We need a U-shaped rescue robot: a remote-controlled lifebuoy that drives itself out to someone in trouble, lets them hold on and brings them in. The buyers are beach lifeguards, harbour services and fire brigades. They run the machines and pay for their own repairs, so a station hand with ordinary tools should be able to change whatever wears or gets knocked, and charge it without opening it. Plan on 600 a year at a middle price: cost matters, but not ahead of the rescue.

One person has to carry it and throw it in, so keep it under 20 kg and within 1,150 x 900 x 250 mm. It should survive a drop from a 25 m bridge. I want 43 kg of spare buoyancy in fresh water, and 14.5 kg hung anywhere a casualty might grab shouldn't upset it. It must tow 260 kg of people who are themselves floating. Aim for 6 m/s empty and 1.5 m/s towing, with 8 minutes flat out or 45 minutes of easy running. People will pull 300 N on any handhold, put 300 N on its top or tail while climbing on, and tow with 500 N on a line.

It lives in salt water and sand, so IP67. There will be hands all round it: a 12 mm test finger must not reach anything that turns, and nothing may start up ashore. If a wave flips it, it has to recover without anyone swimming out. It works with our existing 433 MHz handset out to 1 km, which isn't part of this job, and it comes home by itself if the signal drops.

---

**1. What a rescue asks of the machine**

The casualty floats and holds on; the robot pulls. That makes thrust, grip and trim matter more than lifting. The loads are 300 N on a handle, top or tail and 500 N on the line. For the drop I assume a 20 g knock on the contents until a test gives a better figure.

**2. One enclosed pump in each leg**

- One central pump with the same jet speed and total thrust would need an impeller of 74 x √2 = 105 mm, just where the casualty lies, plus a steering gear.
- Open propellers fail the finger requirement.
- Two pumps 566 mm apart steer by unequal thrust. One pump alone turns the craft with 218 N x 0.283 m = 62 N·m, even at standstill, so there is no rudder to break. Both thrusters use the same parts, so one spare fits either side.

**3. From motor to jet**

- The impeller is 74 mm across with an 80 mm pitch. At 7,000 rpm its pitch speed is 9.3 m/s. Through the 3,710 mm² between hub and bore, at an assumed 70% of that speed, it moves 24 l/s.
- The 74.5 x 40 mm mouth has 2,640 mm², so the jet leaves at 9.1 m/s. Static thrust is 24 kg/s x 9.1 m/s = 218 N a side.
- The jet carries 24 x 9.1²/2 = 990 W. The motor's rated 2.5 N·m gives 1,830 W at 7,000 rpm, so the pump may be as poor as 54% efficient. Peak torque is 3.2 N·m. No reducer is needed.
- Two 6000 bearings take the thrust and a 608 supports the far end. At peak torque the 3 mm drive pin sees 3.2 N·m / 3.98 mm / 2 = 402 N on each 7.1 mm² section, or 57 MPa.
- The motor can is aluminium and stands in the intake stream, which cools it. A carbon and ceramic face seal keeps water out, with grease and a lip seal behind it.

**4. Fingers, air and knocks**

- Water enters through 36 slots, 8.5 x 28 mm, under each sleeve. Vanes, a ring and four bars guard the nozzle. The widest gap lies between ring, wall and inner bar. A ball of 4 mm radius that touches ring and wall there sits √(22.7² - 16²) = 16.1 mm to the side and reaches 16.1 + 4 = 20.1 mm, where the bar's face stands. So an 8 mm ball still passes; with one bar a side it would be an 11 mm one, too close to the 12 mm finger.
- An O-ring at the sleeve's skirt and a sponge ring at the nozzle keep air out of the pump.
- The sleeve stands about 2.5 mm clear of the pump, so it takes knocks before the pump does.

**5. A hollow hull with metal joints**

- Two injection-moulded halves would need two very large tools and a long seam in the water. Rotomoulding gives one closed HDPE shell, 3.5 mm thick, with web, bumper rim and handles.
- If only a handle's crossbar carries 300 N, 37 mm from the leg, it sees about 4 MPa.
- HDPE creeps, so it must not hold bolt preload. At each leg, six M5 bolts clamp flange, aluminium spacers and an inner ring metal to metal; a 10 mm rubber pad squeezed by 2 mm holds the plastic wall against the flange. A 300 N push on the tail, 256 mm out, adds 2 x 77 N·m / (6 x 0.052 m) = 490 N to the worst bolt. At 4 N·m each holds about 4 kN.
- Moulded positions scatter with shrinkage, so hatch and battery hanger have radial slots with 1.5 mm of travel each way.

**6. A battery that passes a round hatch**

- Fifty-four 21700 cells, six in series and nine in parallel, hold 54 x 4 Ah x 3.7 V = 800 Wh. As a 6 x 9 block at 22.6 mm pitch they would measure 234 mm corner to corner. As a drum they are 189 mm across and pass a 190 mm opening.
- Packs in the legs would put weight at the stern, where the thrusters already are.
- At 205 A the 36 Ah last 10.5 minutes. Each cell makes 22.8² x 0.006 = 3.1 W and warms by about 29 K.
- The drum hangs on four aluminium posts in a foam socket. In a 20 g knock its cradle sees 920 N. Sideways I estimate up to 2,750 N of prying on an M4 stud, which yields at 8.78 mm² x 450 MPa = 3,950 N.

**7. Trim and capsize**

- The foredeck is high and the stern lies low. Upside down, the pumps therefore stay under water, run backward and blow up through the intake slots to turn the craft end over end. I estimate a peak resisting moment of 13.5 N·m.
- Radar water sensors look through keel and hatch. The drives start only when one finds water.

**8. Wiring**

- Each drive has a 150 A fuse, 10 mm² leads and touch-proof plugs, unlike for plus and minus. The controllers are screwed to the dry side of the water-cooled flanges.
- The battery management unit's electronic switch cuts both drives. Charging has its own port, under a cap on the hatch.
- The radio antenna sits in the bow foam, above water either way up. The satellite antenna lies under the plastic hatch.

**Making, at 600 a year**

- Hull: rotomoulded HDPE, then routed and drilled. Bumper: compression-moulded EPDM.
- Hatch and sleeves: injection-moulded ASA. Impellers, ducts and nozzles: injection-moulded PA6-GF30. Cell holders and terminal cover: injection-moulded PC-ABS V0.
- Flanges, cans, housings, seal caps, charge cap and posts: turned 6061. Shafts and retainers: turned 316. Accessory mount: milled 6061.
- Cradle, tray, hanger and backing rings: laser-cut 5052. Bus plates: punched copper. Control board: etched and reflowed FR4.
- Gaskets, pads and insulators: die-cut. Foam: poured in the hull.
- Bought: motors, bearings, seals, cells, controllers, management unit, fuses, plugs, sensors, antennas, rope and fasteners.

**Assembly**

1. Set the hull inserts, pass the backing rings in through the hatch, then pour the foam.
2. Build each shaft with its bearings and seals, close it into the can and flange, and add the controller.
3. Draw the leads to the hatch and bolt the motor unit to its leg. Add duct, impeller, nozzle and sleeve.
4. Build the drum, fit the management unit and fuses to the tray, clamp the drum between cradle and tray, and fold the copper tabs onto their terminals.
5. Add the terminal cover, control board and hanger, lower the module, screw it down and plug the drives.
6. Close the hatch, push on the bumper, thread the rope and test for leaks.

**Service**

Twelve screws free a sleeve, and nozzle and impeller follow. For a whole motor unit, remove the duct, unplug the leads at the hatch and undo six bolts. With the hatch off and the leads unplugged, four screws release the battery.

**Check against the brief**

- Size: met, at 1,010 x 805 x 225 mm.
- Mass: met by estimate. The nominal figure is 15 kg; I estimate 16.7 kg.
- Spare buoyancy of 43 kg: missed by 0.2 kg in fresh water (59.5 l less 16.7 kg = 42.8 kg, by estimate); about 44.3 kg at sea. Net of their own weight, the fuller legs of the next point must add well over 0.2 kg, as an error of 1% in the volume is already 0.6 kg; weight and buoyancy of the finished craft have to be measured.
- 14.5 kg at any grip: missed. By estimate the grab line and the pod bear it, but the craft rears beyond about 12 kg on the middle of the web and 10 kg on the handles. The casualty must float or lie well forward. Nobody in trouble can be counted on for that, so the legs need more volume along the handles, low down, where it lifts the stern least upside down, and clear of the gaps for the hands; how much has to be worked out from the trim. The pumps' depth either way up and the capsize estimate must be redone.
- 6 m/s empty, 1.5 m/s towing, 260 kg of floating people: to be tested. At 1.5 m/s, 2 x 24 x (9.1 - 1.5) = 365 N remains for drag; at 6 m/s, only 2 x 24 x (9.1 - 6) = 149 N. The drag at both speeds must be estimated first.
- 8 minutes flat out: met by calculation at 10.5. 45 minutes: to be tested; it allows an average of 1.07 kW.
- Hand and tow loads: the handle's crossbar holds by calculation, at 4 MPa where HDPE yields at about 20 MPa, and so do the leg joint's bolts. The leg's plastic end wall, which passes the 77 N·m into the hull, is still to be calculated; hatch, sleeve and line are to be tested.
- 25 m drop: to be tested. By estimate the upper cell holder reaches its long-term stress limit at about 710 N, below the 920 N knock. That stays open: the holder must be made stronger, or its short-term strength shown to suffice. Besides, 20 g means even braking over 25 m / 20 = 1.25 m, and water can stop a flat hull sooner; the knock and the battery's mounts have to be worked out again before release.
- 12 mm finger: met by calculation, by 8.5 mm slots at the intake and a nozzle guard that passes no more than an 8 mm ball. A small child's finger is not covered, as it fits through both. Whether a child's test finger reaches the blades is to be tested at both ends; where it does, the slots or the guard's gaps must be narrower still. The guard's bars take 4 x 1.7 x 35.5 = 241 mm², or 9% of the mouth; the loss of thrust has to be measured, also in reverse, which rights the craft after a capsize.
- Starting only in water: provided for by the sensors; to be tested, also on wet sand and with a hand on the hatch. If either passes for water, the drives need a further interlock.
- Recovery from capsize, radio reach, return on lost signal and IP67: to be tested. There is no forward drive upside down.
- Salt water: sealing compound keeps sea water out from between steel and aluminium, but there is no anode. Anodising isn't in the model yet and must be added to the wetted aluminium. Life is to be tested, also in sand, which wears impeller and face seal.
- Repair with hand tools: met for sleeves, pump parts, whole motor units and the battery module. Main bearings, stators and cells are pressed, bonded or welded in and need a workshop.
- Charging while closed: met.
- Price: not costed; a costing at 600 a year is due before release.

The model below doesn't have the fuller legs yet. I hold back its release for them and for the trial with a child's test finger, since a casualty could be tipped off or a child cut, and also for the new sums on the knock and for the costing.

design.py (build123d, millimetres) builds the pieces and their assembly, and ends with product, the parts list, where each made piece names the folder of its shop programs. Its other words: bodies: what moves as one, the first standing still; joins: how the copies of a body hold; joints: a tree, each at 0 in the pose drawn; cables: drawn only; order: each copy with the way it comes from, and how far; show: about six seconds of the product at work; in_place: wound, tied or threaded where it sits; yearly: how many are made in a year; spec: the ratings, loads, sizes and flows of such a product; drives: what moves each axis; tools: tool points with their payload. Part 1 of 3:

FILE: design.py
"""U-shaped water rescue robot: a rotomoulded lifebuoy with a jet thruster on each leg. Bow toward +y, leg faces at y = 0."""

import math
from functools import cache
from itertools import pairwise

from build123d import *


# ---- Hull: heights count from the legs' axes
WALL = 3.5
LEG_X, LEG_R = 283, 70.5
BOW = (LEG_X + LEG_R, 700, 1.9, 3)  # outer oval: half width, length, fullness across and along
CROTCH = (LEG_X - LEG_R, 450, 2, 2)  # inner oval of the horseshoe
KEEL, RISE = 74, 35  # depth of the bottom; the pod's middle stands this far above the legs' axes, so that the stern sinks deep when it is capsized
KEEL_Y, BILGE, BILGE_Y = 140, 55, 180  # where the bottom has its full depth; the width of its rounded edge, and where the round legs have flattened to it
SHEER, SHEER_Y = 0.32, 310  # the legs' tops rise by this share toward the shoulders
FOREDECK_H, FOREDECK_FALL, FOREDECK_EDGE, FOREDECK_YS = RISE + 90, 1000, 70, (280, 435)  # the dome round the hatch: height, camber, rounded edge, where it rises from the legs
FRAMES = 20  # sections from each leg's face to the stem
POD_H, POD_RIM, POD_SLOPES, POD_BLEND = KEEL + RISE, 92, (7, 76), 10  # from the pod's middle down to the keel and up to the hatch's edge; the pod's slope there and at its foot; its fillet on the shoulders
POD_PLAN = [(216, 1), (212, 1), (203, 1.1), (198, 1.3), (201, 1.6), (213, 1.9), (228, 2.2), (238, 2.4), (238, 2.4), (234, 2.4), (227, 2.4), (221, 2.4), (219, 2.4)]  # from aft to ahead: reach of its foot, fullness
POD_RIBS, POD_SKIRT = range(2 * len(POD_PLAN) - 2), 4
WEB_H, WEB_TOP, WEB_NOSE, WEB_BILGE = 21, 55, 8, 30  # heights of the panel and of its facets' buried tops; radii of the aft edge and under it
WEB = [(0, 172, 34, 4, 71, 240), (40, 168, 34, 4, 71, 245), (80, 155, 34, 4, 71, 245), (120, 135, 34, 5, 71, 215), (153, 111, 38, 8, 70, 170),
       (177, 87, 53, 14, 68, 130), (196, 63, 63, 21, 64, 100), (212, 40, 68, 27, 60, 80), (226, 19, 70, 32, 56, 68)]  # aft edge x, y; slope of the bevel, lean under it, depth, reach into the horseshoe
PANEL = [(188, -40, 14), (175, 125, 31), (169, 205, 35), (160, 264, 37), (140, 308, 38), (100, 355, 38)]  # the flat panel's border along each leg: x, y, slope of the facet
RIM_W, RIM_H, RIM_END, EDGE_R, ROOT_R = 26, 9, 298, 6.5, 2.5
HANDLE = [(320, 284, 0), (390, 270, 32), (400, 170, 500), (402.5, 51, 32), (320, 51, 0),
          (320, 84, 0), (378.5, 84, 10), (378, 170, 160), (367, 224, 16), (320, 226, 0)]  # x, y, corner radius
HANDLE_H, HANDLE_EYES = 13, [(side * 369, 244) for side in (1, -1)]
ROPE_D, EYE_D, EYE_OUT, EYE_YS = 10, 11, 9, (350, 643)
KNOT_R, KNOT_PITCH = 6.5, 7  # stopper knots under the aft eyes
BUMPER_W, BUMPER_H, BUMPER_R, BUMPER_END, BUMPER_EYE = 30, 13, 10, 301, 12
BUMPER_GRIP = RIM_H - 0.8  # the lips pinch the hull's rim
HATCH_Y, HATCH_R, HATCH_BOLT_R, HATCH_BOLTS = 461, 137.5, 121, 12
SEAT_Z, OPENING_R, HANGER_BOLT_R, SEAT_LIP = 80, 95, 104, (6, 2.8)  # hatch seat over the pod's middle, the opening in it, the radii of its lip outside and inside
LEG_BORE, LEG_BOLT_R, LEG_BOLTS = 50, 52, 6
GATHER = 1.2  # inside the hull the plastic fills sharp corners by this much
BACKING_D, BACKING_BORE, BACKING_T = 127, 86, 4  # each leg's end wall lies between this ring and the flange
LEG_SPACER = (5.3, 10, 11.5)  # bore, outside, length: the bolts clamp flange, spacers and ring metal to metal
SPACER_HOLE = LEG_SPACER[1] + 0.3
LEG_BOLT_L = 30  # the bolts pass through their nuts before pad and O-ring are squeezed
BACKING_PAD_T = 10  # soft rubber on the ring, squeezed by 2: it holds the wall on the flange with 5 kN (3 kN on a wall 0.7 too thin) against the O-ring's 1.5 kN
CLINCH = {4: (5.4, 7.9), 5: (6.4, 8.7)}  # self-clinching nuts: shank, body
INSERT_D, INSERT_L, INSERT_TAPER, INSERT_CHAMFER = {4: 7, 5: 8.5}, {4: 9, 5: 11}, 0.4, 1.6  # blind, tapered and knurled inserts, heat-set into moulded bosses, as this rotomoulder holds none in its mould
INSERT_HEAD = 10  # the hatch is screwed down onto its inserts' heads
HULL_CLEAR = {4: 5, 5: 6}  # wide screw holes, for the hull's scatter
SLOT_TRAVEL = 1.5  # hatch and hanger have radial slots: each screw can follow its insert so far in or out as the hull shrinks
MID_Z = KEEL
FLOAT_Y = 403  # centre of the spare buoyancy

# ---- Hatch: x, y from its centre, heights from the pod's middle
DRAFT = math.tan(math.radians(1))
GASKET_T, GASKET_GAP = 4, 2.6  # sponge: free, and squeezed by 35% down to the inserts' heads
HATCH_Z, HATCH_TOP, HATCH_FLAT, HATCH_WALL, HATCH_RIM = SEAT_Z + GASKET_GAP, 104, 36, 3, HATCH_R - 0.8
HATCH_CBORE = 13
SEAL_RIB_R, HATCH_BOSS_D, HATCH_FLOOR = 112.5, HATCH_CBORE + 5, 4
LAMPS, LAMP_D, LAMP_Z = [(-68, -12), (68, -12)], 32, 98.5
BUTTON, BUTTON_D, BUTTON_Z = (0, 84), 25, 97
BUTTON_NOTCH_R = 16  # the hanger and the hull's seat are cut back round the switch
PANEL_D, PANEL_WASHER = 22, 0.8  # 22 mm panel mounts, M22 x 1.5
WELL, WELL_D, WELL_Z, SOCKET_D, SOCKET_SCREWS = (0, -60), 55, 90, 20, [(-17, 0), (17, 0)]
SOCKET_FLANGE_D, SOCKET_FLANGE, SOCKET_H = 50, 3, 13
CAP_D, CAP_H, CAP_THREAD, CAP_PITCH, CAP_BORE, CAP_FLUTES, FLUTE_D, FLUTE_R = 32, 12, 24, 1.5, 8.5, 16, 5, 17.4
CAP_RELIEF = (25, 2.65)  # thread relief that keeps the sealing disc
MOUNT, MOUNT_H, MOUNT_SCREWS = (0, 6), 12, [(-9, 19), (9, 19), (0, -19)]
MOUNT_PLAN = [(14, -27, 8), (20.5, -2, 50), (15, 26, 8), (-15, 26, 8), (-20.5, -2, 50), (-14, -27, 8)]
MOUNT_SLOT, MOUNT_CBORE, ACCESSORY_CBORE = (13, -2, 18, 4), (8, 2.3), (6, 1.7)  # slot: x, y, length, width; counterbores: diameter, depth
VENT_TUNNEL = (28, 6)  # width, height: the mount bridges the vent valve, and water runs off the hatch's crown through both open sides
VENT_HEAD, VENT_L, VENT_BORE, VENT_PORT = (24, 4.5), 11, 16, (10, 2.6)  # head: across flats, height; its six ports: width, height
RIB_H, BROW_R, BROW_W, BROW_ARC, RIB_W = 1.6, 60, 18, 130, 20
SIDE_RIB, CRESCENT = [(37, -6), (37, -20), (74, -45), (74, -64)], (47, -56, -66, -86)

# ---- Thruster: z runs aft from the leg flange's wet face
RING_T, SLEEVE_L, SLEEVE_TIP_R, SLEEVE_EDGE, SLEEVE_CROWN, SLEEVE_FLAT_R = 6, 274, 63, 7, 5, 41
SKIRT_WALL, SLEEVE_WALL = 3.5, 2.7  # the wall tapers from the skirt, which slides over the flange's spigot, to the tail
SPIGOT_L, SPIGOT_R, SLEEVE_PLAY, PILOT_L, SLEEVE_SCREW_Z, SLEEVE_SINK = 14, 61, 0.2, 5.5, 10, 0.25
SKIRT_RING, SKIRT_GROOVE = (129, 2.5), (130, 0.9, 3.15)  # it keeps air out of the intake; O-ring: bore, cord; groove: root, start, width
LEG_RING, LEG_GROOVE, BOLT_SEAL = (118, 4), (116.6, 127.4, 3), (5.7, 10, 1)  # O-ring on the leg's face; groove: inside, outside, depth; bonded washer
HEAD_POCKET = (8.5, 4.5)  # in the flange's dry face; the backing screws' heads rise into it as the leg bolts squeeze the pad: diameter, depth
SLEEVE_SCREWS = [middle + 10 * k for middle in (190, 250, 290, 350) for k in (-1, 0, 1)]  # angles: four rows of three underneath share a push on the tail
CAN_SCREWS, KEY_HOLE = (30, 150, 270), 5  # angles; way in for their key
WINDOW_W, WINDOW_PITCH, WINDOWS, WINDOW_ROWS = 8.5, 12, 9, [(18 + 32 * k, 46 + 32 * k) for k in range(4)]  # intake grating in the underside
FLANGE_THREAD, HOUSING_THREADS = 8, (9, 7)  # tapped depths; the housing's along the axis and across it
CAN_D, CAN_WAIST, CAN_L, STATOR_D, CAN_AFT_BORE, BOSS_L, PLAY = 64, 61, 122, 56, 54, 24, 0.05
CAN_SCREW_ZS, CAN_SINK, SUNK_HEAD = (8, CAN_L - 7), 0.4, 9
CORD, GROOVE_W, GROOVE_DEPTH, FLANGE_GROOVE_Z = 2, 2.65, 1.6, 17.5  # O-ring glands
CAN_RELIEF, NECK_STEP, NECK_L = 0.25, 0.15, 10  # the can is wider where the O-rings pass its screw holes
STACK, END_TURNS, ROTOR_D, AIR_GAP = (34, 90), 8, 32, 0.6
LEAD_R, LEAD_ANGLES, LEAD_D, GROMMET = 19, (56, 90, 124), 6, (8.5, 6)
ESC_D, ESC_L, ESC_FLAT, ESC_SCREWS = 46, 63, 9, [(-12, -2), (12, -2)]  # the phase leads pass over the controller's flat side
ESC_SUPPLY, ESC_SIGNAL, ESC_STUB = (17.3, 4), (5.3, 2), 5  # where its own leads leave it
PHASE_PLUG_Y, PHASE_PLUG_W, PLUG_L, PLUG_DEPTH = -12.5, 10.5, 18, 6
PLUG_GRIP = 0.04  # a plug's nylon shell is this tight in its socket, a side
FRONT_BEARING, MAIN_BEARING = (8, 22, 7, 12.5), (10, 26, 8, 15.1)  # 608 and 6000: bore, outside, width, inner ring
FRONT_BEARING_Z, HOUSING_Z, LIP, COLLAR, HOUSING_BOLT_R = 16.5, 102, 3, 5, 21.5
BEARINGS_Z, HOUSING_END = HOUSING_Z + LIP, CAN_L + COLLAR
CLIP_Z = BEARINGS_Z + 2 * MAIN_BEARING[2]
SEAL_CAP_D, SEAL_CAP_T, SEAL_NOSE_D, SEAL_BORE, SEAL_SEAT_L, SEAL_HEAD_L = 59, 5, 30, 22, 5, 19  # the face seal's head turns in the water
SEAL_GRIP = 0.09  # the face seal's rubber is tight on the shaft and in the cap
LIP_SEAL, LIP_SEAL_Z, GREASE_D = (19, 7), 124, 15  # a 10 x 19 x 7 shaft seal stands behind it, with a room full of grease between
FLUSH_R, FLUSH_D = 22.5, 4  # holes in the duct's hub let water through round the face seal
SHAFT_START, ROTOR_SEAT, SHAFT_COLLAR, TAIL_D, SHAFT_END, PIN_D, PIN_L = 16, 12, 14, 8, 202, 3, 20
IMPELLER_Z, IMPELLER_D, HUB_D, BLADES, BLADE_PITCH, BLADE_ARC, BLADE_Z, TIP_GAP = 160, 74, 30, 4, 80, 76, 180, 0.5
THRUST_WASHER = (8.4, 16, 1.6)  # ISO 7089 M8, between the impeller and the shaft's shoulder; the face seal's spring bears on it
SHOULDER_Z, PIN_Z, HUB_WEB = IMPELLER_Z - THRUST_WASHER[2], IMPELLER_Z + 3, (174, 177)
SEAL_FACE_Z, BORE_R = SHOULDER_Z - SEAL_HEAD_L, IMPELLER_D / 2 + TIP_GAP
BELL_Z, BELL_R, THROAT_Z, DUCT_END, DUCT_SPLIT, NOZZLE_BOLT_R, NOZZLE_BOSS, PUMP_WALL = 145, 60, 168, 190, 34.5, 44, 9, 2.5
RETAINER_D, RETAINER_L, RETAINER_SCREW_Z, RETAINER_SCREWS, RETAINER_GROOVE = 20, 10, 196, (0, 180), (7, 5)
MOUTH_W, MOUTH_H = 74.5, 40  # the nozzle's mouth is wide and low, so that it lies under water either way up when the pump draws through it
NOZZLE_FLANGE, NOZZLE_RIM, VANES, VANE_END, VANE_SPLIT, GUARD_XS = (51, 3), 3, 5, 236, 17, (-29.5, -21, 21, 29.5)  # the guard's bars stand so close that no more than an 8 mm ball passes
NOZZLE_END, NOZZLE_SEAL = SLEEVE_L - 1, (6.4, 6)  # seal: how far its rim stands outside the mouth, square section
PUMP_CLEAR = 2.5  # the sleeve stands this far off the pump, so that knocks don't reach it

# ---- Battery module: x, y from the hatch's centre, heights from the pod's middle
CELL_D, CELL_L, CELL_CAP, CELL_PITCH, GROUPS = 21.2, 70.3, (9, 0.4), 22.6, 6  # 21700 cells, 6S9P
PACK_R, PACK_TURN, CORE_D, HOLDER_T, POCKET_D = 94, 270, 16, 4, 21.4
HOLDER_LIP, POLE_WINDOW = 1.2, 12  # the holders' lips cover the cans' shoulders and leave only the poles open
FENCE_W, FENCE_H, PEG_D = 2.4, 2, 3  # ribs between the plates, and the pegs that place them
WRAP_T, WRAP_GLUE, WRAP_L = 0.3, 0.15, CELL_L + 2 * (HOLDER_LIP + FENCE_H)
PLATE_T, BUS_T, BUS_GAP, BRIDGE = 3, 0.6, 3, (9, 2.5)  # a narrow bridge, lanced from the plate, reaches each upper pole
LINK_W, LINK_T, LINK_SPAN, LINK_FOOT, LINK_WINDOW = 1.5, 0.15, 6.5, 2.5, 9  # each lower pole's only way to its plate is a fusible ribbon through a window
LINER_T, PAD_R, PAD_T, PAD_GAP, PAD_BORE = 0.5, 90, 3, 2, 40  # the sponge pads are squeezed by a third
LINER_BORE, GROMMET_BORE = 14, 13  # the core passes the sense leads' plug (JST PHD, 12.6 across its corners) and the keel sensor's (JST PH, 9)
SENSE_PLUG, SENSE_DEPTH, SENSE_PITCH = (7, 11.9, 5), 4, 2  # length, width, height; two rows of five
CRADLE_Z, POST_D, POST_R, STUD_L = -96, 8, 88, 20  # a stud of A4-70 joins each hanger post through the tray to its pack post
POST_L = CELL_L + 2 * (HOLDER_LIP + FENCE_H + LINER_T + PAD_GAP)
TRAY_Z = CRADLE_Z + PLATE_T + POST_L
CELLS_Z, TERMINAL_Z = TRAY_Z - (POST_L + CELL_L) / 2, TRAY_Z + 22
HOLDER_ZS = (CELLS_Z - HOLDER_LIP, CELLS_Z + CELL_L + HOLDER_LIP)  # their outer faces
HANGER_POST_L, HANGER_T, HANGER_R, HANGER_BAR, HANGER_GUSSETS = SEAT_Z - TRAY_Z - PLATE_T, 5, 109.5, (24, 60), (18, 24)
HANGER_HEAD = (9.4, 0.8)  # the flange of an ISO 7380-2 M4 screw bridges the hanger's slot: diameter, thickness
TAB_W, TAB_BEND, TERMINAL_R, NOTCH = 26, 1, 68, (40, 79)
FUSE_PITCH, FUSE_STEP, FUSE_T = 30, 16, 0.8  # MIDI bolt-down fuses
POLES = {"plus": (16, 8), "minus": (15, 7)}  # the drives' sockets: neck and pin, unlike so that no plug fits the wrong one
POLE_BASE, POLE_H, PLUG_CAP, PLUG_BARREL = (17, 7), 24, (21, 13, 36), (13, 28, 34)  # base: across, high; cap: across, from, to; barrel: across, height, reach
COVER_W, COVER_FRONT, COVER_H, COVER_WALL, COVER_SPLIT, COVER_SCREWS = 134, -17, 10, 1.6, -10.5, [(-17, -70), (58, -30)]
FLOOR_PAD = (130, 44, 12)  # outside, bore, thickness
BOARD_AT, BOARD_SIZE, BOARD_HOLES, BOARD_T, LOW_STANDOFF, HIGH_STANDOFF = (28, 14), (80, 60), (70, 50), 1.6, 6, 30
BMS_BOX, BMS_EARS, FUSE_EARS = (-64, -14, -44, 62), [(-52, -49), (-69, 25), (-9, 26)], [(6, -73), (48, -44)]
MINUS_XS, CHARGE_PORT, GAP_PAD_T = (-26, -52), (-30, 14), 3.5  # the management unit's outlets, its charge port and the pad under it
GNSS_AT, SENSOR_AT, SENSOR_SIZE, FOAM_Y, FOAM_COLLAR = (-28, 42), (36, 42), (36, 8), 480, (135, -3)  # collar: radius, top; cradle, tray and both holders bear on it
BUTTRESS_W, DRAIN_W, DRAIN_H = 180, 24, POD_H + CRADLE_Z  # the foam between the collar and the web's aft wall; the drain's width, and its roof above the keel
RADIO_AT, RADIO_SIZE = (0, 165, 5), (14, 46, 8)  # in the bow's foam, above the water either way up
PLUGS = {"bms": (-22, -25), "left esc": (-6, -25), "right esc": (7, -25), "keel sensor": (18, 25), "deck sensor": (34, -5), "left lamp": (-22, 25),
         "right lamp": (-11, 25), "gnss": (-36, 6), "radio": (36, 6)}  # sockets on the board


def ring_of(radius, count, start=0):
    """Evenly spaced points of a bolt circle."""
    return [(radius * math.cos(a), radius * math.sin(a)) for a in (math.radians(start + 360 * k / count) for k in range(count))]


def outline(points, plane=Plane.XY):
    """A sketch through corners (u, v) or (u, v, corner radius)."""
    with BuildSketch(plane) as sketch:
        Polygon(*[p[:2] for p in points], align=None)
        for u, v, r in (p for p in points if len(p) > 2 and p[2]):
            fillet(sketch.vertices().sort_by_distance((u, v, 0))[0], r)
    return sketch.sketch


def half_section(points):
    """The half section (radius, height) of a round piece, to be revolved about Z."""
    return outline(points, Plane.XZ)


# ---------------------------------------------------------------- hull form
def ease(v, start, end):
    t = min(max((v - start) / (end - start), 0), 1)
    return t * t * (3 - 2 * t)


def within(x, y, oval):
    """How far a point lies inside an oval."""
    a, b, n, m = oval
    u, v = (abs(x) / a) ** (n - 1), (max(y, 0) / b) ** (m - 1)
    s = u * abs(x) / a + v * y / b
    return (s ** (1 - 1 / n) - s) / math.hypot(u / a, v * m / n / b)


def round_legs(x, y):
    """The height squared of a round horseshoe between the two ovals."""
    outer, inner = within(x, y, BOW), -within(x, y, CROTCH)
    return 2 * LEG_R * outer * inner / (outer + inner)


def edge_fall(inside, width):
    """From 0 at an edge to 1 so far inside it."""
    return 1 - max(1 - inside / width, 0) ** 4


def deck(x, y):
    """The deck's height squared: the legs rise a little, and swell into the foredeck at the shoulders."""
    legs = round_legs(x, y) * (1 + SHEER * ease(y, 0, SHEER_Y)) ** 2
    foredeck = FOREDECK_H ** 2 * (1 - (x ** 2 + (y - HATCH_Y) ** 2 - HATCH_R ** 2) / FOREDECK_FALL ** 2) * edge_fall(within(x, y, BOW), FOREDECK_EDGE)
    return legs + (foredeck - legs) * ease(y, *FOREDECK_YS)


@cache
def frame_ends(station):
    """The deck's inner and outer edge at a station: 0 is the right leg's face, 1 the stem."""
    turn = math.pi / 2 * station
    start, way = Vector(0, WEB[0][1] * math.sin(turn)), Vector(math.cos(turn * abs(station)), math.sin(turn * abs(station)))

    def edge(inside, outside):
        for _ in range(50):
            p = start + way * (s := (inside + outside) / 2)
            inside, outside = (s, outside) if within(p.X, p.Y, BOW) > 0 and deck(p.X, p.Y) > 0 else (inside, s)
        return start + way * inside

    return edge(LEG_X, LEG_R), edge(LEG_X, BOW[1])


def skin_point(station, turn):
    """A point of a frame: the turn runs from its inner edge over the deck (to pi) or under the belly (to -pi)."""
    near, far = frame_ends(station)
    p = near + (far - near) * (1 - math.cos(turn)) / 2
    if math.sin(turn) > 0:
        return p + Vector(0, 0, math.sqrt(max(deck(p.X, p.Y), 0)))
    flat, along = edge_fall((p - near).length, BILGE) * edge_fall((p - far).length, BILGE), (near.Y + far.Y) / 2
    fullness = math.sin(turn) ** 2 + (flat - math.sin(turn) ** 2) * ease(along, 0, BILGE_Y)
    return p - Vector(0, 0, (LEG_R + (KEEL - LEG_R) * ease(along, 0, KEEL_Y)) * math.sqrt(fullness))


@cache
def skin(inset, count=20, strake=5, step=0.01):
    """The horseshoe, lofted through its frames so far inside the outer surface; the loft's origin is the right leg's inner edge."""
    origin = Vector(CROTCH[0] + inset, 0, 0)

    def point(station, turn):
        along = skin_point(station + step, turn) - skin_point(station - step, turn) if station else Vector(0, 1, 0)
        return skin_point(station, turn) + along.cross(skin_point(station, turn + step) - skin_point(station, turn - step)).normalized() * inset

    def frame(k):
        ring = [point(abs(k) / FRAMES, math.pi * i / count) for i in range(2 * count)]
        return [Vector(p.X, p.Y, p.Z if i % count else 0) for i, p in enumerate(ring + ring[:1])]

    def arch(points):
        """Deck or belly, in strakes; it stands upright at both edges."""
        tangents = [Vector(0, 0, points[1].Z), *((q - p) / 2 for p, q in zip(points, points[2:])), Vector(0, 0, -points[-2].Z)]
        return [Edge.make_spline([p - origin for p in points[i:i + strake + 1]], [tangents[i], tangents[i + strake]], parameters=list(range(strake + 1)), scale=False)
                for i in range(0, count, strake)]

    right = [frame(k) for k in range(FRAMES + 1)]
    rings = right + [[Vector(-p.X, p.Y, p.Z) for p in ring] for ring in right[-2::-1]]
    return Solid.make_loft([Wire(arch(ring[:count + 1]) + arch(ring[count:])) for ring in rings]).translate(origin, transform=True)


def pod_point(k, t):
    """A point of the pod's k-th rib, counted from aft: a conic from its crown (t = 0) to its foot (t = 1)."""
    plan, (crown, flank) = POD_PLAN + POD_PLAN[-2:0:-1], (math.tan(math.radians(a)) for a in POD_SLOPES)
    (reach, fullness), turn = plan[k % len(plan)], 2 * math.pi * k / len(plan)
    top, foot = Vector(HATCH_BOLT_R, RISE + POD_RIM + 1 + crown * (HATCH_R - HATCH_BOLT_R)), Vector(reach + WEB_H / 2 / flank, WEB_H / 2)
    knee = top + Vector(1, -crown) * (flank * (foot.X - top.X) + foot.Y - top.Y) / (flank - crown)
    weights = ((1 - t) ** 2, 2 * fullness * t * (1 - t), t * t)
    r, z, _ = (top * weights[0] + knee * weights[1] + foot * weights[2]) / sum(weights)
    return Vector(r * math.sin(turn), HATCH_Y - r * math.cos(turn), z)


def pod_ring(points):
    """A closed line through a point of each rib."""
    return Wire([Edge.make_spline(points + points[:1], [Vector(points[1].X, 0)] * 2, parameters=list(range(len(points) + 1)), scale=False)])


def pod_swelling(inset, count=12):
    """The shield round the hatch: it stands on the web, and sinks into the foredeck."""
    rings = []
    for t in ((i / count + ease(i, 0, count)) / 2 for i in range(count + 1)):
        ring = [pod_point(k, t) + (pod_point(k + 1, t) - pod_point(k - 1, t)).cross(pod_point(k, t + 0.01) - pod_point(k, t - 0.01)).normalized() * inset for k in POD_RIBS]
        rings.append(pod_ring([Vector(p.X, p.Y, p.Z if 0 < t < 1 else ring[0].Z) for p in ring]))
    return Solid.make_loft(rings)


def pod_skirt(inset):
    """The narrow chamfer between the pod and the web's panel."""
    slope, rings = math.radians(POD_SLOPES[1] / 2), []
    for z in (WEB_H - inset - 2, WEB_H + 3 * POD_SKIRT):
        inward = (z - WEB_H + inset / math.cos(slope)) / math.tan(slope) + WEB_H / 2 / math.tan(2 * slope) - POD_SKIRT
        feet = [pod_point(k, 1) + Vector(0, 0, 1).cross(pod_point(k + 1, 1) - pod_point(k - 1, 1)).normalized() * inward for k in POD_RIBS]
        rings.append(pod_ring([Vector(p.X, p.Y, z) for p in feet]))
    return Solid.make_loft(rings, ruled=True)


def left_of(rows):
    """The places (x, y, ...) of a fair line, each with the direction square to its left."""
    points = [Vector(row[:2]) for row in rows]
    line = Edge.make_spline(points)
    return [(p, Vector(0, 0, 1).cross(line.tangent_at(p))) for p in points]


def web(inset):
    """The flat panel between the legs, with its bevelled aft edge and a facet that rises to each leg."""
    rows, nose, top = [*((-x, *rest) for x, *rest in WEB[:0:-1]), *WEB], WEB_NOSE - inset, WEB_TOP - inset
    sections = []
    for (place, ahead), (_, _, bevel, lean, depth, reach) in zip(left_of(rows), rows):
        bevel, lean = math.radians(bevel), math.radians(lean)
        over, under = Vector(-math.sin(bevel), math.cos(bevel)), Vector(-math.cos(lean), -math.sin(lean))
        u, v, _ = Vector(WEB_NOSE, 0) + (over + under) * nose / (1 + over.dot(under))
        corners = [(u, v, nose), (u + (v + depth - inset) * math.tan(lean), inset - depth, WEB_BILGE - inset), (reach, inset - depth), (reach, top), (u + (top - v) / math.tan(bevel), top)]
        sections.append(outline(corners, Plane(place, x_dir=ahead, z_dir=ahead.cross(Vector(0, 0, 1)))))
    levels = []
    for z in (WEB_H - inset, WEB_TOP + 1):
        slopes = [math.radians(row[2]) for row in PANEL]
        right = [p - inward * (z - WEB_H + inset / math.cos(a)) / math.tan(a) for (p, inward), a in zip(left_of(PANEL), slopes)]
        left = [Vector(-p.X, p.Y) for p in right]
        with BuildSketch(Plane.XY.offset(z)) as level:
            with BuildLine():
                Spline(*right)
                Line(right[-1], left[-1])
                Spline(*left[::-1])
                Line(left[0], right[0])
            make_face()
        levels.append(level.sketch)
    with BuildPart() as bridge:
        loft(sections)
        loft(levels, ruled=True, mode=Mode.SUBTRACT)
    return bridge.part


def bow_point(y, out, side=1):
    """The point that stands so far outside the bow's oval at station y."""
    a, b, n, m = BOW
    x = a * (1 - (y / b) ** m) ** (1 / n)
    normal = Vector(n * (x / a) ** (n - 1) / a, m * (y / b) ** (m - 1) / b).normalized()
    return Vector(side * (x + out * normal.X), y + out * normal.Y)


def bow_stations(start, end, count):
    """Stations from start to end, closer toward the stem."""
    first, last = (math.acos(y / BOW[1]) for y in (start, end))
    return [BOW[1] * math.cos(first + (last - first) * k / count) for k in range(count + 1)]


def bow_line(start, out):
    ys = bow_stations(start, BOW[1], 14)
    return [bow_point(y, out) for y in ys] + [bow_point(y, out, -1) for y in ys[-2::-1]]


def rim_eyes(out=EYE_OUT):
    return [bow_point(y, out, side) for side in (1, -1) for y in EYE_YS]


def arc_chain(points):
    """Circular arcs, two to a span, that run smoothly through the points."""
    fair, arcs = Edge.make_spline(points), []
    for (p, leave), (q, arrive) in pairwise((p, fair.tangent_at(p)) for p in points):
        chord, both, turn = q - p, leave + arrive, 2 * (1 - leave.dot(arrive))
        reach = (math.sqrt(chord.dot(both) ** 2 + turn * chord.dot(chord)) - chord.dot(both)) / turn
        joint = (p + q + (leave - arrive) * reach) / 2
        arcs += [Edge.make_tangent_arc(p, leave, joint), Edge.make_tangent_arc(q, -arrive, joint)]
    return arcs


def rim(inset):
    """The ledge round the bow that carries the bumper."""
    edge, roots = bow_line(RIM_END + inset, RIM_W - inset), [bow_point(RIM_END + inset, -25, side) for side in (-1, 1)]
    with BuildPart() as ledge:
        with BuildSketch() as plan:
            with BuildLine():
                add(arc_chain(edge[::2]))
                Polyline(edge[-1], *roots, edge[0])
            make_face()
            fillet([plan.vertices().sort_by(Axis.X)[k] for k in (0, -1)], EDGE_R + 1 - inset)
        extrude(amount=RIM_H - inset, both=True)
        fillet(ledge.edges().filter_by(lambda e: abs(e.center().Z) > 1 and (e.center().Y > RIM_END + 50 or abs(e.center().X) > 1)), EDGE_R - inset)
    return ledge.part


def handle(inset):
    with BuildPart() as grip:
        with BuildSketch():
            add(outline(HANDLE))
            if inset:
                offset(amount=-inset)
        extrude(amount=HANDLE_H - inset, both=True)
        fillet(grip.edges().filter_by(lambda e: abs(e.center().Z) > 1 and e.center().X > HANDLE[0][0] + 5), EDGE_R - inset)
    return grip.part


def eye(half, inset, flare):
    """The core of a rope hole, waisted at the parting and flared at its mouths."""
    r, mouth = EYE_D / 2 + inset, half - inset
    wide = r + 2 * DRAFT * mouth
    upper = [(wide, mouth - flare), (wide + flare + 0.3, mouth + 0.3), (wide + flare + 0.3, half + 0.5), (0, half + 0.5)] if flare else [(wide, half), (0, half)]
    with BuildPart() as core:
        revolve(half_section([*((u, -v) for u, v in upper[::-1]), (r, 0), *upper]), Axis.Z)
    return core.part


def heel():
    """The plastic that gathers between a rope hole and the rim's edge."""
    r, floor = EYE_D / 2 + WALL, RIM_H - WALL
    with BuildPart() as corners:
        for side in (1, -1):
            revolve(half_section([(u, side * v) for u, v in ((0, floor - GATHER - 1), (r - 1, floor - GATHER - 1), (r + GATHER + 1, floor + 1), (0, floor + 1))]), Axis.Z)
    return corners.part


def pocket(size, inset):
    """The mould's pin for an insert, or the blind boss that the plastic forms round it, sunk from z = 0."""
    r, deep, corner = INSERT_D[size] / 2 + inset, INSERT_L[size] + inset, INSERT_CHAMFER + inset / 2
    foot = [(r - INSERT_TAPER / 3, -inset - GATHER), (r + GATHER, -inset), (r + GATHER, 1)] if inset else [(r, 0), (r, 1)]
    with BuildPart() as pin:
        revolve(half_section([(0, 1), (0, -deep), (r - INSERT_TAPER - corner, -deep), (r - INSERT_TAPER, corner - deep), *foot]), Axis.Z)
    return pin.part


AT_HATCH = Pos(0, HATCH_Y, RISE)
AT_LEGS = [Pos(side * LEG_X, 0, 0) * Rot(90, 0, 0) for side in (-1, 1)]  # left, right: z runs aft along the shaft, y is up
HATCH_INSERTS = [AT_HATCH * Pos(*p, SEAT_Z) for p in ring_of(HATCH_BOLT_R, HATCH_BOLTS)]
HANGER_SCREWS = ring_of(HANGER_BOLT_R, 4, 45)
HANGER_INSERTS = [AT_HATCH * Pos(*p, SEAT_Z) for p in HANGER_SCREWS]
LEG_HOLES, BACKING_SCREWS = ring_of(LEG_BOLT_R, LEG_BOLTS), ring_of(LEG_BOLT_R, 2, 90)


@cache
def hull_form(inset):
    """The closed hull (inset 0), or the room inside its wall."""
    recess, floor, root, leg_r = HATCH_R + 0.5 + inset, SEAT_Z - inset, ROOT_R + 0.8 * inset, LEG_R - inset
    seat = half_section([(0, floor), (recess, floor, root), (recess + 1, POD_H), (0, POD_H)])
    with BuildPart() as form:
        add(skin(inset))
        add(pod_swelling(inset))
        fillet(form.edges(Select.NEW).sort_by(Axis.Z)[-1], POD_BLEND + inset)
        add(web(inset))
        add(pod_skirt(inset))
        if inset:  # the legs' end walls
            end_wall = half_section([(0, 5), (0, -inset), (leg_r - GATHER, -inset), (leg_r + 2, -inset - GATHER - 2), (leg_r + 2, 5)])
            for leg in AT_LEGS:
                revolve(leg * end_wall, Axis.Z.located(leg), mode=Mode.SUBTRACT)
        add([rim(inset), handle(inset), handle(inset).mirror(Plane.YZ)])
        fillet(form.edges(Select.NEW), root)
        revolve(AT_HATCH * seat, Axis.Z.located(AT_HATCH), mode=Mode.SUBTRACT)
        fillet(form.edges(Select.NEW), SEAT_LIP[bool(inset)])
        with Locations(*rim_eyes()):
            add(eye(RIM_H, inset, 0 if inset else 0.6), mode=Mode.SUBTRACT)
        with Locations(*HANDLE_EYES):
            add(eye(HANDLE_H, inset, GATHER if inset else 2), mode=Mode.SUBTRACT)
        if inset:
            with Locations(*rim_eyes(EYE_OUT + 0.6)):
                add(heel(), mode=Mode.SUBTRACT)
        with Locations(*HATCH_INSERTS):
            add(pocket(5, inset), mode=Mode.SUBTRACT)
        with Locations(*HANGER_INSERTS):
            add(pocket(4, inset), mode=Mode.SUBTRACT)
    return form.part


def make_hull():
    with BuildPart() as hull:
        add(hull_form(0))
        add(hull_form(WALL), mode=Mode.SUBTRACT)
        with Locations(AT_HATCH * Pos(0, 0, SEAT_Z)):
            Cylinder(OPENING_R, 4 * WALL, mode=Mode.SUBTRACT)
            with Locations(BUTTON):
                Cylinder(BUTTON_NOTCH_R, 4 * WALL, mode=Mode.SUBTRACT)
        with Locations(*AT_LEGS):
            Cylinder(LEG_BORE / 2, 4 * WALL, mode=Mode.SUBTRACT)
            with Locations(*LEG_HOLES):
                Cylinder(SPACER_HOLE / 2, 4 * WALL, mode=Mode.SUBTRACT)
            with Locations(*BACKING_SCREWS):
                Cylinder(CLEAR[4] / 2, 4 * WALL, mode=Mode.SUBTRACT)
    return hull.part


def make_backing_ring():
    """Two screws keep it in the leg while the thruster is off"""
    with BuildPart() as ring:
        add(disc(BACKING_D, BACKING_BORE, BACKING_T))
        for places, size in ((LEG_HOLES, 5), (BACKING_SCREWS, 4)):
            with Locations(*places):
                Hole(CLINCH[size][0] / 2)
    return ring.part


def make_backing_pad():
    """EPDM of 40 Shore A. It evens out the wall's free inner face, and its holes hold the spacers until the bolts are in"""
    with BuildPart() as pad:
        add(disc(BACKING_D, BACKING_BORE, BACKING_PAD_T, LEG_HOLES, LEG_SPACER[1]))
        with Locations(*BACKING_SCREWS):
            Hole(HULL_CLEAR[4] / 2)
    return pad.part


def make_bumper():
    path = Edge.make_spline(bow_line(BUMPER_END, 0))
    across = Plane(path @ 0, x_dir=(path % 0).cross(Vector(0, 0, 1)), z_dir=-(path % 0))
    upper = [(BUMPER_W, BUMPER_H, BUMPER_R), (0, BUMPER_H, 1), (0, BUMPER_GRIP, ROOT_R + 0.5), (RIM_W, BUMPER_GRIP, EDGE_R)]
    with BuildPart() as bumper:
        sweep(outline(upper + [(u, -v, r) for u, v, r in upper[::-1]], across), path)
        with Locations(*rim_eyes()):
            Cylinder(BUMPER_EYE / 2, 3 * BUMPER_H, mode=Mode.SUBTRACT)
    return bumper.part


def make_grab_line():
    lie, bend = BUMPER_H + ROPE_D / 2, 7
    aft, fore = (bow_point(y, EYE_OUT) for y in EYE_YS)
    end, up, drop = Vector(HANDLE_EYES[0]), Vector(0, 0, lie), Vector(0, 0, KNOT_PITCH + ROPE_D + 2)
    shoulder = [bow_point(y, 15 + 5 * ease(y, 400, 520) - 5 * ease(y, 560, 640)) + up for y in bow_stations(*EYE_YS, 7)[1:-1]]
    under_bow = [bow_point(y, 16) - up for y in bow_stations(EYE_YS[1], BOW[1], 3)[1:]]
    right = [(end + Vector(0, 0, HANDLE_H - 3), 0), (end - up, bend), (bow_point(RIM_END - 12, 9) - up, 30), (aft - up - drop, bend), (aft + up, bend),
             *((p, 200) for p in shoulder), (fore + up, bend), (fore - up, bend), *((p, 150) for p in under_bow)]
    whole = right + [(Vector(-p.X, p.Y, p.Z), r) for p, r in right[-2::-1]]
    with BuildPart() as line:
        with BuildLine() as path:
            at = whole[0][0]
            for (before, _), (corner, radius), (after, _) in zip(whole, whole[1:], whole[2:]):
                arrive, leave = (corner - before).normalized(), (after - corner).normalized()
                reach = radius * math.tan(math.radians(arrive.get_angle(leave)) / 2)
                Line(at, corner - arrive * reach)
                TangentArc(corner - arrive * reach, at := corner + leave * reach, tangent=arrive)
            Line(at, whole[-1][0])
        with BuildSketch(Plane(whole[0][0])):
            Circle(ROPE_D / 2)
        sweep(path=path.wire())
        with Locations(*[bow_point(EYE_YS[0], KNOT_R + ROPE_D / 2, side) - Vector(0, 0, lie + turn * KNOT_PITCH) for side in (1, -1) for turn in (0, 1)]):
            Torus(KNOT_R, ROPE_D / 2)  # a double overhand knot under each aft eye takes the pull on the line
        for tip, _ in (whole[0], whole[-1]):  # the tails' fused ends are tucked into the handles
            head = half_section([(0, -1), (ROPE_D / 2, -1), (ROPE_D / 2, 0.2), (ROPE_D / 2 + 2, 2.2), (ROPE_D / 2 + 2, 3.5, 1), (0, 3.5)])
            revolve(Pos(tip) * head, Axis(tip, (0, 0, 1)))
    return line.part


def make_foam():
    """Rigid foam fills the bow and forms the socket that takes the battery's side loads; a buttress props the socket against the web's aft wall"""
    with BuildPart() as foam:
        add([skin(WALL + 1), pod_swelling(WALL + 1), web(WALL + 1)])  # it rises tight against the wall; drawn 1 mm off it
        with BuildPart(mode=Mode.INTERSECT):
            with Locations((0, FOAM_Y, RISE)):
                Box(2 * BOW[0], BOW[1], 2 * POD_H, align=(Align.CENTER, Align.MIN, Align.CENTER))
            with Locations(AT_HATCH * Pos(0, 0, FOAM_COLLAR[1])):
                Cylinder(FOAM_COLLAR[0], POD_H, align=DOWN)
                Box(BUTTRESS_W, HATCH_Y, POD_H, align=(Align.CENTER, Align.MAX, Align.MAX))
        well = half_section([(0, -POD_H), (PACK_R + 1, -POD_H), (PACK_R + 1, 55), (HATCH_R + 12, 62), (HATCH_R + 12, POD_H), (0, POD_H)])
        revolve(AT_HATCH * well, Axis.Z.located(AT_HATCH), mode=Mode.SUBTRACT)
        with Locations(AT_HATCH * Pos(0, -PACK_R - 2, -POD_H)):  # the socket's aft edge drains to both sides
            Box(2 * FOAM_COLLAR[0], DRAIN_W, DRAIN_H, align=(Align.CENTER, Align.MIN, Align.MIN), mode=Mode.SUBTRACT)
        with Locations(AT_HATCH * Pos(RADIO_AT)):  # tunnel for the radio's antenna
            Box(RADIO_SIZE[0] + 4, RADIO_AT[1], RADIO_SIZE[1] + 4, align=(Align.CENTER, Align.MAX, Align.CENTER), mode=Mode.SUBTRACT)
    return foam.part


# ---------------------------------------------------------------- holes and bosses
PITCH, CLEAR, HEAD = {3: 0.5, 4: 0.7, 5: 0.8}, {3: 3.4, 4: 4.5, 5: 5.5}, {3: 5.5, 4: 7, 5: 8.5}
UP = (Align.CENTER, Align.CENTER, Align.MIN)
DOWN = (Align.CENTER, Align.CENTER, Align.MAX)
FLIP = Rot(180, 0, 0)


def turned(points):
    with BuildPart() as piece:
        revolve(half_section(points), Axis.Z)
    return piece.part


def tube(bore, outside, start, end):
    return turned([(bore / 2, start), (outside / 2, start), (outside / 2, end), (bore / 2, end)])


def drafted(d, root, tip):
    """A round boss or core pin of diameter d at its tip, which grows toward its root."""
    return turned([(0, root), (d / 2 + DRAFT * abs(tip - root), root), (d / 2, tip), (0, tip)])


def drilled_depth(size, thread):
    return thread + 3 * PITCH[size]


def tapped(size, thread):
    """A blind tapped hole sunk from z = 0, with its drill's run-on and point."""
    core, deep = (size - PITCH[size]) / 2, drilled_depth(size, thread)
    return turned([(0, 1), (0, -deep - 0.6 * core), (core, -deep), (core, -thread), (size / 2, -thread), (size / 2, 1)])


def countersunk(size, mouth, through):
    r = CLEAR[size] / 2
    return turned([(0, 1), (0, -through), (r, -through), (r, r - mouth / 2), (mouth / 2, 0), (mouth / 2, 1)])


def radial(angle, r, z):
    """A place on a cylinder, with its z pointing outward."""
    return Rot(0, 0, angle) * Pos(r, 0, z) * Rot(0, 90, 0)


def disc(d, bore, thickness, holes=(), hole_d=0):
    with BuildPart() as sheet:
        with BuildSketch():
            Circle(d / 2)
            if bore:
                Circle(bore / 2, mode=Mode.SUBTRACT)
            if holes:
                with Locations(*holes):
                    Circle(hole_d / 2, mode=Mode.SUBTRACT)
        extrude(amount=thickness)
    return sheet.part


# ---------------------------------------------------------------- hatch
def dome(lift, r, floor):
    """The hatch's crown with its flat middle, raised by lift and filled down to floor."""
    height = lambda x: HATCH_TOP + lift - (HATCH_TOP - POD_RIM) * (x ** 2 - HATCH_FLAT ** 2) / (HATCH_R ** 2 - HATCH_FLAT ** 2)
    arc = [(x, height(x)) for x in (HATCH_FLAT, (HATCH_FLAT + r) / 2, r)]
    with BuildPart() as crown:
        with BuildSketch(Plane.XZ.rotated((0, 0, 15))):
            with BuildLine():
                ThreePointArc(*arc)
                Polyline(arc[-1], (r + DRAFT * (height(r) - floor), floor), (0, floor), (0, HATCH_TOP + lift), arc[0])
            make_face()
        revolve(axis=Axis.Z)
    return crown.part


def hatch_ribs(inset=0):
    tip_x, tip_y, inner_y, outer_y = CRESCENT
    with BuildSketch() as ribs:
        with BuildLine(mode=Mode.PRIVATE):
            brow = CenterArc((0, 0), BROW_R, 90 - BROW_ARC / 2, BROW_ARC)
        SlotArc(brow, BROW_W)
        with BuildLine():
            ThreePointArc((-tip_x, tip_y), (0, inner_y), (tip_x, tip_y))
            ThreePointArc((-tip_x, tip_y), (0, outer_y), (tip_x, tip_y))
        make_face()
        fillet(ribs.vertices().filter_by(lambda v: v.Y < 0), RIB_H)
        for side in (1, -1):
            for a, b in pairwise(Vector(side * x, y) for x, y in SIDE_RIB):
                SlotCenterPoint((a + b) / 2, b, RIB_W)
        if inset:
            offset(amount=-inset)
    return ribs.sketch

def panel_holes():
    """Each round through hole of the hatch: place, diameter, height of its seat, thickness there."""
    return [*((p, PANEL_D + 0.3, LAMP_Z, HATCH_WALL) for p in LAMPS),
            (BUTTON, PANEL_D + 0.3, BUTTON_Z, HATCH_WALL), (WELL, SOCKET_D + 0.5, WELL_Z, HATCH_WALL), (MOUNT, PANEL_D + 0.3, HATCH_TOP, HATCH_WALL)]


def make_hatch():
    under = HATCH_TOP + 1
    seats = [(LAMPS, LAMP_D + 1, LAMP_Z), ([BUTTON], BUTTON_D + 1.5, BUTTON_Z)]
    mount_screws = [Vector(MOUNT) + Vector(p) for p in MOUNT_SCREWS]
    socket_screws = [Vector(WELL) + Vector(p) for p in SOCKET_SCREWS]
    well = lambda wall: turned([(0, WELL_Z - wall), (WELL_D / 2 + wall, WELL_Z - wall, 1 + wall), (WELL_D / 2 + wall + 4, WELL_Z + 20), (0, WELL_Z + 20)])
    with BuildPart() as room:  # the underside
        add(dome(-HATCH_WALL, HATCH_RIM - HATCH_WALL, HATCH_Z - 1))
        with BuildPart():
            extrude(Pos(0, 0, POD_RIM) * hatch_ribs(HATCH_WALL - 0.5), amount=20, dir=(0, 0, 1))
            add(dome(RIB_H - HATCH_WALL, HATCH_R, HATCH_Z), mode=Mode.INTERSECT)
        revolve(half_section([(SEAL_RIB_R, HATCH_Z), (SEAL_RIB_R + 2, HATCH_Z), (SEAL_RIB_R + 2.3, under), (SEAL_RIB_R - 0.3, under)]), Axis.Z, mode=Mode.SUBTRACT)
        with Locations(*ring_of(HATCH_BOLT_R, HATCH_BOLTS)):
            add(drafted(HATCH_BOSS_D, under, HATCH_Z), mode=Mode.SUBTRACT)
        for places, d, z in seats:
            with Locations(*places):
                add(drafted(d + 2 * HATCH_WALL, under, z - HATCH_WALL), mode=Mode.SUBTRACT)
        with Locations(WELL):
            add(well(HATCH_WALL), mode=Mode.SUBTRACT)
        with Locations(*mount_screws):
            add(drafted(9, under, HATCH_TOP - 9), mode=Mode.SUBTRACT)
        with Locations(*socket_screws):
            add(drafted(7.5, WELL_Z - 1, WELL_Z - 8), mode=Mode.SUBTRACT)
    with BuildPart() as ribs:
        extrude(Pos(0, 0, POD_RIM) * hatch_ribs(), amount=20, dir=(0, 0, 1))
        add(dome(RIB_H, HATCH_R, HATCH_Z), mode=Mode.INTERSECT)
        flanks = ribs.faces().filter_by(lambda f: abs(f.normal_at().Z) < 0.01)
        chamfer([e for f in flanks for e in f.edges() if min(v.Z for v in e.vertices()) > POD_RIM + 1], RIB_H - 0.3)
    with BuildPart() as hatch:
        add(dome(0, HATCH_RIM, HATCH_Z))
        fillet(hatch.edges().filter_by(GeomType.CIRCLE).filter_by_position(Axis.Z, POD_RIM - 1, POD_RIM + 1), 1.5)
        add(ribs.part)
        add(room.part, mode=Mode.SUBTRACT)
        with Locations(*ring_of(HATCH_BOLT_R, HATCH_BOLTS)):
            add(drafted(HATCH_CBORE, HATCH_TOP + 2, HATCH_Z + HATCH_FLOOR), mode=Mode.SUBTRACT)
        with BuildSketch(Plane.XY.offset(HATCH_Z)):
            with PolarLocations(HATCH_BOLT_R, HATCH_BOLTS):
                SlotOverall(5 + 2 * SLOT_TRAVEL, HULL_CLEAR[5])
        extrude(amount=HATCH_FLOOR, mode=Mode.SUBTRACT)
        for places, d, z in seats:
            with Locations(*places):
                add(drafted(d, HATCH_TOP + 2, z), mode=Mode.SUBTRACT)
        with Locations(WELL):
            add(well(0), mode=Mode.SUBTRACT)
        for place, d, z, thick in panel_holes():
            with Locations((*place, z)):
                Hole(d / 2, thick + 1)
        with Locations(*[Pos(p.X, p.Y, HATCH_TOP) for p in mount_screws]):
            Cylinder(2.5, 7, align=DOWN, mode=Mode.SUBTRACT)
        with Locations(*[Pos(p.X, p.Y, WELL_Z) for p in socket_screws]):
            Cylinder(2, 6, align=DOWN, mode=Mode.SUBTRACT)
    return hatch.part


def make_hatch_gasket():
    return disc(2 * (HATCH_R - ROOT_R), 2 * HANGER_R + 2, GASKET_T, ring_of(HATCH_BOLT_R, HATCH_BOLTS), INSERT_HEAD + 0.5)


def make_accessory_mount():
    x, y, length, width = MOUNT_SLOT
    with BuildPart() as mount:
        extrude(outline(MOUNT_PLAN), amount=MOUNT_H, dir=(0, 0, 1))
        chamfer(mount.edges().group_by(Axis.Z)[-1], 0.8)
        with Locations(*[(*p, MOUNT_H) for p in MOUNT_SCREWS]):
            CounterBoreHole(CLEAR[4] / 2, MOUNT_CBORE[0] / 2, MOUNT_CBORE[1])
        with Locations((0, 0, MOUNT_H)):
            CounterBoreHole(1.5, ACCESSORY_CBORE[0] / 2, ACCESSORY_CBORE[1])
        with BuildSketch(Plane.XY.offset(MOUNT_H)):
            with Locations((x, y)):
                SlotOverall(length, width, rotation=90)
        extrude(amount=-MOUNT_H, mode=Mode.SUBTRACT)
        Box(2 * HATCH_FLAT, *VENT_TUNNEL, align=UP, mode=Mode.SUBTRACT)
    return mount.part


def make_vent_valve():
    """It breathes through a membrane on a sprung poppet, which lifts at 4 kPa and lets a failed cell's gas out by the side ports"""
    (flats, height), (port_w, port_h) = VENT_HEAD, VENT_PORT
    with BuildPart() as valve:
        with BuildSketch():
            RegularPolygon(flats / 2, 6, major_radius=False)
        extrude(amount=height)
        Cylinder((BUTTON_D + 1) / 2, 0.8, align=UP)
        add(tube(VENT_BORE, PANEL_D, -VENT_L, 0))
        with Locations(*[radial(60 * k + 30, flats / 2, height / 2) for k in range(6)]):
            Box(port_h, port_w, 4, mode=Mode.SUBTRACT)
    return valve.part


def make_charge_cap():
    r, thread, relief = CAP_D / 2, CAP_THREAD / 2, CAP_BORE - CAP_RELIEF[1]
    with BuildPart() as cap:
        revolve(half_section([(thread, 0), (r - 0.5, 0), (r, 0.5), (r, CAP_H - 1), (r - 1, CAP_H), (0, CAP_H), (0, CAP_BORE),
                              (CAP_RELIEF[0] / 2, CAP_BORE), (CAP_RELIEF[0] / 2, relief), (thread, relief)]), Axis.Z)
        with PolarLocations(FLUTE_R, CAP_FLUTES):
            Cylinder(FLUTE_D / 2, CAP_H, align=UP, mode=Mode.SUBTRACT)
    return cap.part


def make_cap_seal():
    return disc(CAP_THREAD, 0, 2)


def socket_plan():
    with BuildSketch() as plan:
        Circle(SOCKET_FLANGE_D / 2)
        with Locations(*SOCKET_SCREWS):
            Circle(CLEAR[3] / 2, mode=Mode.SUBTRACT)
    return plan.sketch


def make_socket_gasket():
    with BuildPart() as gasket:
        extrude(socket_plan(), amount=1)
        Hole(SOCKET_D / 2 + 0.25)
    return gasket.part


def make_charge_socket():
    with BuildPart() as socket:
        extrude(socket_plan(), amount=SOCKET_FLANGE)
        Cylinder(CAP_THREAD / 2, SOCKET_H, align=UP)
        Cylinder(SOCKET_D / 2, 18, align=DOWN)
        with Locations((0, 0, SOCKET_H)):
            Hole(8, 9)
        with Locations((-3.5, 0, SOCKET_H - 9), (3.5, 0, SOCKET_H - 9)):
            Cylinder(1.25, 7, align=UP)
    return socket.part


def make_lamp():
    r = LAMP_D / 2
    return turned([(0, -22), (7, -22), (7, -17), (PANEL_D / 2, -17), (PANEL_D / 2, 0), (r, 0), (r, 7, 3), (r / 3, 9, 30), (0, 9)])


def make_button_body():
    r = BUTTON_D / 2
    return turned([(0, -30), (8, -30), (8, -20), (PANEL_D / 2, -20), (PANEL_D / 2, 0), (r, 0), (r, 2.5), (r - 1, 3.5), (8.5, 3.5), (8.5, -1), (7, -1), (7, -8), (0, -8)])


def make_button():
    return turned([(0, -6), (6.9, -6), (6.9, 3.5, 0.8), (0, 3.5)])


def make_panel_nut():
    with BuildPart() as nut:
        with BuildSketch():
            RegularPolygon(13.5, 6, major_radius=False)
            Circle(PANEL_D / 2, mode=Mode.SUBTRACT)
        extrude(amount=-4)
    return nut.part


# ---------------------------------------------------------------- thruster, inside
def sleeve_r(z):
    return LEG_R + (SLEEVE_TIP_R - LEG_R) * z / SLEEVE_L


def sleeve_bore(z):
    return sleeve_r(z) - SKIRT_WALL + (SKIRT_WALL - SLEEVE_WALL) * z / SLEEVE_L


def gland(r, z):
    """Corners of an O-ring groove that starts at z on a spigot of radius r."""
    return [(r, z), (r - GROOVE_DEPTH, z), (r - GROOVE_DEPTH, z + GROOVE_W), (r, z + GROOVE_W)]


PILOT_Z, BOSS_R, PLUG_R = -RING_T - PILOT_L, (STATOR_D - PLAY) / 2, (CAN_AFT_BORE - PLAY) / 2
LEADS = [(LEAD_R * math.cos(math.radians(a)), LEAD_R * math.sin(math.radians(a))) for a in LEAD_ANGLES]
FLANGE_DRY = [(LEG_BORE / 2 - 1.2, PILOT_Z), (LEG_BORE / 2 - 0.4, PILOT_Z + 0.8), (LEG_BORE / 2 - 0.4, -RING_T, 0.5), (LEG_R - 0.3, -RING_T), (LEG_R, 0.3 - RING_T)]
FLANGE_SPIGOT = [(LEG_R, -0.3), (LEG_R - 0.3, 0), (sleeve_bore(0) - SLEEVE_PLAY, 0, 0.5),
                 (sleeve_bore(SPIGOT_L - 1) - SLEEVE_PLAY, SPIGOT_L - 1), (sleeve_bore(SPIGOT_L) - 1, SPIGOT_L)]
FLANGE_NECK_R, FLANGE_SEAT_Z, FLANGE_RELIEF = BOSS_R + NECK_STEP, FRONT_BEARING_Z - 1.5, (16, 4)
FLANGE_NOSE = [(BOSS_R, BOSS_L - 1.5), (BOSS_R - 0.6, BOSS_L)]


def make_leg_flange():
    seat, (relief_d, relief_z) = FRONT_BEARING[1] / 2, FLANGE_RELIEF
    with BuildPart() as flange:
        revolve(half_section([(0, PILOT_Z), *FLANGE_DRY, *FLANGE_SPIGOT, (SPIGOT_R, SPIGOT_L), (SPIGOT_R, 0), (FLANGE_NECK_R, 0),
                              (FLANGE_NECK_R, SPIGOT_L), (BOSS_R, SPIGOT_L), *gland(BOSS_R, FLANGE_GROOVE_Z), *FLANGE_NOSE,
                              (seat + 0.5, BOSS_L), (seat, BOSS_L - 0.5), (seat, FLANGE_SEAT_Z), (relief_d / 2, FLANGE_SEAT_Z),
                              (relief_d / 2, relief_z), (0, relief_z)]), Axis.Z)
        add(tube(SKIRT_GROOVE[0], 2 * LEG_R, SKIRT_GROOVE[1], sum(SKIRT_GROOVE[1:])), mode=Mode.SUBTRACT)
        add(tube(*LEG_GROOVE[:2], -RING_T, LEG_GROOVE[2] - RING_T), mode=Mode.SUBTRACT)
        with Locations(*LEG_HOLES):
            Hole(CLEAR[5] / 2)
        with Locations(*[(*p, -RING_T) for p in BACKING_SCREWS]):
            Cylinder(HEAD_POCKET[0] / 2, HEAD_POCKET[1], align=UP, mode=Mode.SUBTRACT)
        with Locations(*[Pos(*p, PILOT_Z) * FLIP for p in LEADS]):
            CounterBoreHole(LEAD_D / 2 + 0.25, GROMMET[0] / 2, GROMMET[1])
        with Locations(*[Pos(*p, PILOT_Z) * FLIP for p in ESC_SCREWS]):
            add(tapped(4, FLANGE_THREAD), mode=Mode.SUBTRACT)
        with Locations(*[radial(a, FLANGE_NECK_R, CAN_SCREW_ZS[0]) for a in CAN_SCREWS]):
            add(tapped(4, FLANGE_THREAD), mode=Mode.SUBTRACT)
        with Locations(*[radial(a, LEG_R, SLEEVE_SCREW_Z) for a in SLEEVE_SCREWS]):
            Hole(2, LEG_R - SPIGOT_R + 1)
        with Locations(*[radial(a, LEG_R, CAN_SCREW_ZS[0]) for a in CAN_SCREWS]):
            Hole(KEY_HOLE / 2, LEG_R - SPIGOT_R + 1)
    return flange.part


CAN_OUTSIDE = [(CAN_D / 2 - 0.3, 0), (CAN_D / 2, 0.3), (CAN_D / 2, BOSS_L), (CAN_WAIST / 2, BOSS_L + 5), (CAN_WAIST / 2, CAN_L - 25),
               (CAN_D / 2, CAN_L - 20), (CAN_D / 2, CAN_L - 0.3), (CAN_D / 2 - 0.3, CAN_L)]
CAN_INSIDE = [(STATOR_D / 2 + 0.7, 0), (STATOR_D / 2 + CAN_RELIEF, 1.2), (STATOR_D / 2 + CAN_RELIEF, SPIGOT_L + 0.5), (STATOR_D / 2, SPIGOT_L + 1.5),
              (STATOR_D / 2, STACK[1]), (CAN_AFT_BORE / 2, STACK[1])]
CAN_MOUTH = [(CAN_AFT_BORE / 2, CAN_L - NECK_L - 1.5), (CAN_AFT_BORE / 2 + CAN_RELIEF, CAN_L - NECK_L - 0.5),
             (CAN_AFT_BORE / 2 + CAN_RELIEF, CAN_L - 1.2), (CAN_AFT_BORE / 2 + 0.7, CAN_L)]


def make_motor_can():
    with BuildPart() as can:
        revolve(half_section(CAN_OUTSIDE + (CAN_INSIDE + CAN_MOUTH)[::-1]), Axis.Z)
        with Locations(*[radial(a, CAN_D / 2, z) for a in CAN_SCREWS for z in CAN_SCREW_ZS]):
            add(countersunk(4, SUNK_HEAD + 2 * CAN_SINK, 8), mode=Mode.SUBTRACT)
    return can.part


HOUSING_NECK_R = PLUG_R + NECK_STEP
HOUSING_NECK = [(PLUG_R, CAN_L - NECK_L), (HOUSING_NECK_R, CAN_L - NECK_L + 0.6), (HOUSING_NECK_R, CAN_L, 0.4)]
HOUSING_OUTSIDE = [(PLUG_R - 0.6, HOUSING_Z), (PLUG_R, HOUSING_Z + 1.5), *gland(PLUG_R, BEARINGS_Z), *HOUSING_NECK,
                   (CAN_D / 2, CAN_L), (CAN_D / 2, HOUSING_END - 0.3), (CAN_D / 2 - 0.3, HOUSING_END)]
HOUSING_INSIDE = [(MAIN_BEARING[1] / 2 + GROOVE_DEPTH + 0.3, HOUSING_END), (MAIN_BEARING[1] / 2 + GROOVE_DEPTH, HOUSING_END - 0.3),
                  (MAIN_BEARING[1] / 2 + GROOVE_DEPTH, HOUSING_END - GROOVE_W), (MAIN_BEARING[1] / 2 + 0.3, HOUSING_END - GROOVE_W),
                  (MAIN_BEARING[1] / 2, HOUSING_END - GROOVE_W - 0.3), (MAIN_BEARING[1] / 2, BEARINGS_Z), (SEAL_BORE / 2, BEARINGS_Z), (SEAL_BORE / 2, HOUSING_Z)]


def make_bearing_housing():
    with BuildPart() as housing:
        revolve(half_section(HOUSING_OUTSIDE + HOUSING_INSIDE), Axis.Z)
        with Locations(*[(*p, HOUSING_END) for p in ring_of(HOUSING_BOLT_R, 6)]):
            add(tapped(4, HOUSING_THREADS[0]), mode=Mode.SUBTRACT)
        with Locations(*[radial(a, HOUSING_NECK_R, CAN_SCREW_ZS[1]) for a in CAN_SCREWS]):
            add(tapped(4, HOUSING_THREADS[1]), mode=Mode.SUBTRACT)
    return housing.part


SEAL_CAP_Z, SEAL_PLUG_R = HOUSING_END + SEAL_CAP_T, (MAIN_BEARING[1] - PLAY) / 2
SEAL_SEAT_Z, SEAL_END, LIP_SEAL_END = SEAL_FACE_Z - SEAL_SEAT_L, SEAL_FACE_Z - 0.4, LIP_SEAL_Z + LIP_SEAL[1]
SEAL_CAP_FRONT = [(SEAL_PLUG_R - 0.4, CLIP_Z), (SEAL_PLUG_R, CLIP_Z + 1), (SEAL_PLUG_R, HOUSING_END), (SEAL_CAP_D / 2 - 0.3, HOUSING_END), (SEAL_CAP_D / 2, HOUSING_END + 0.3)]
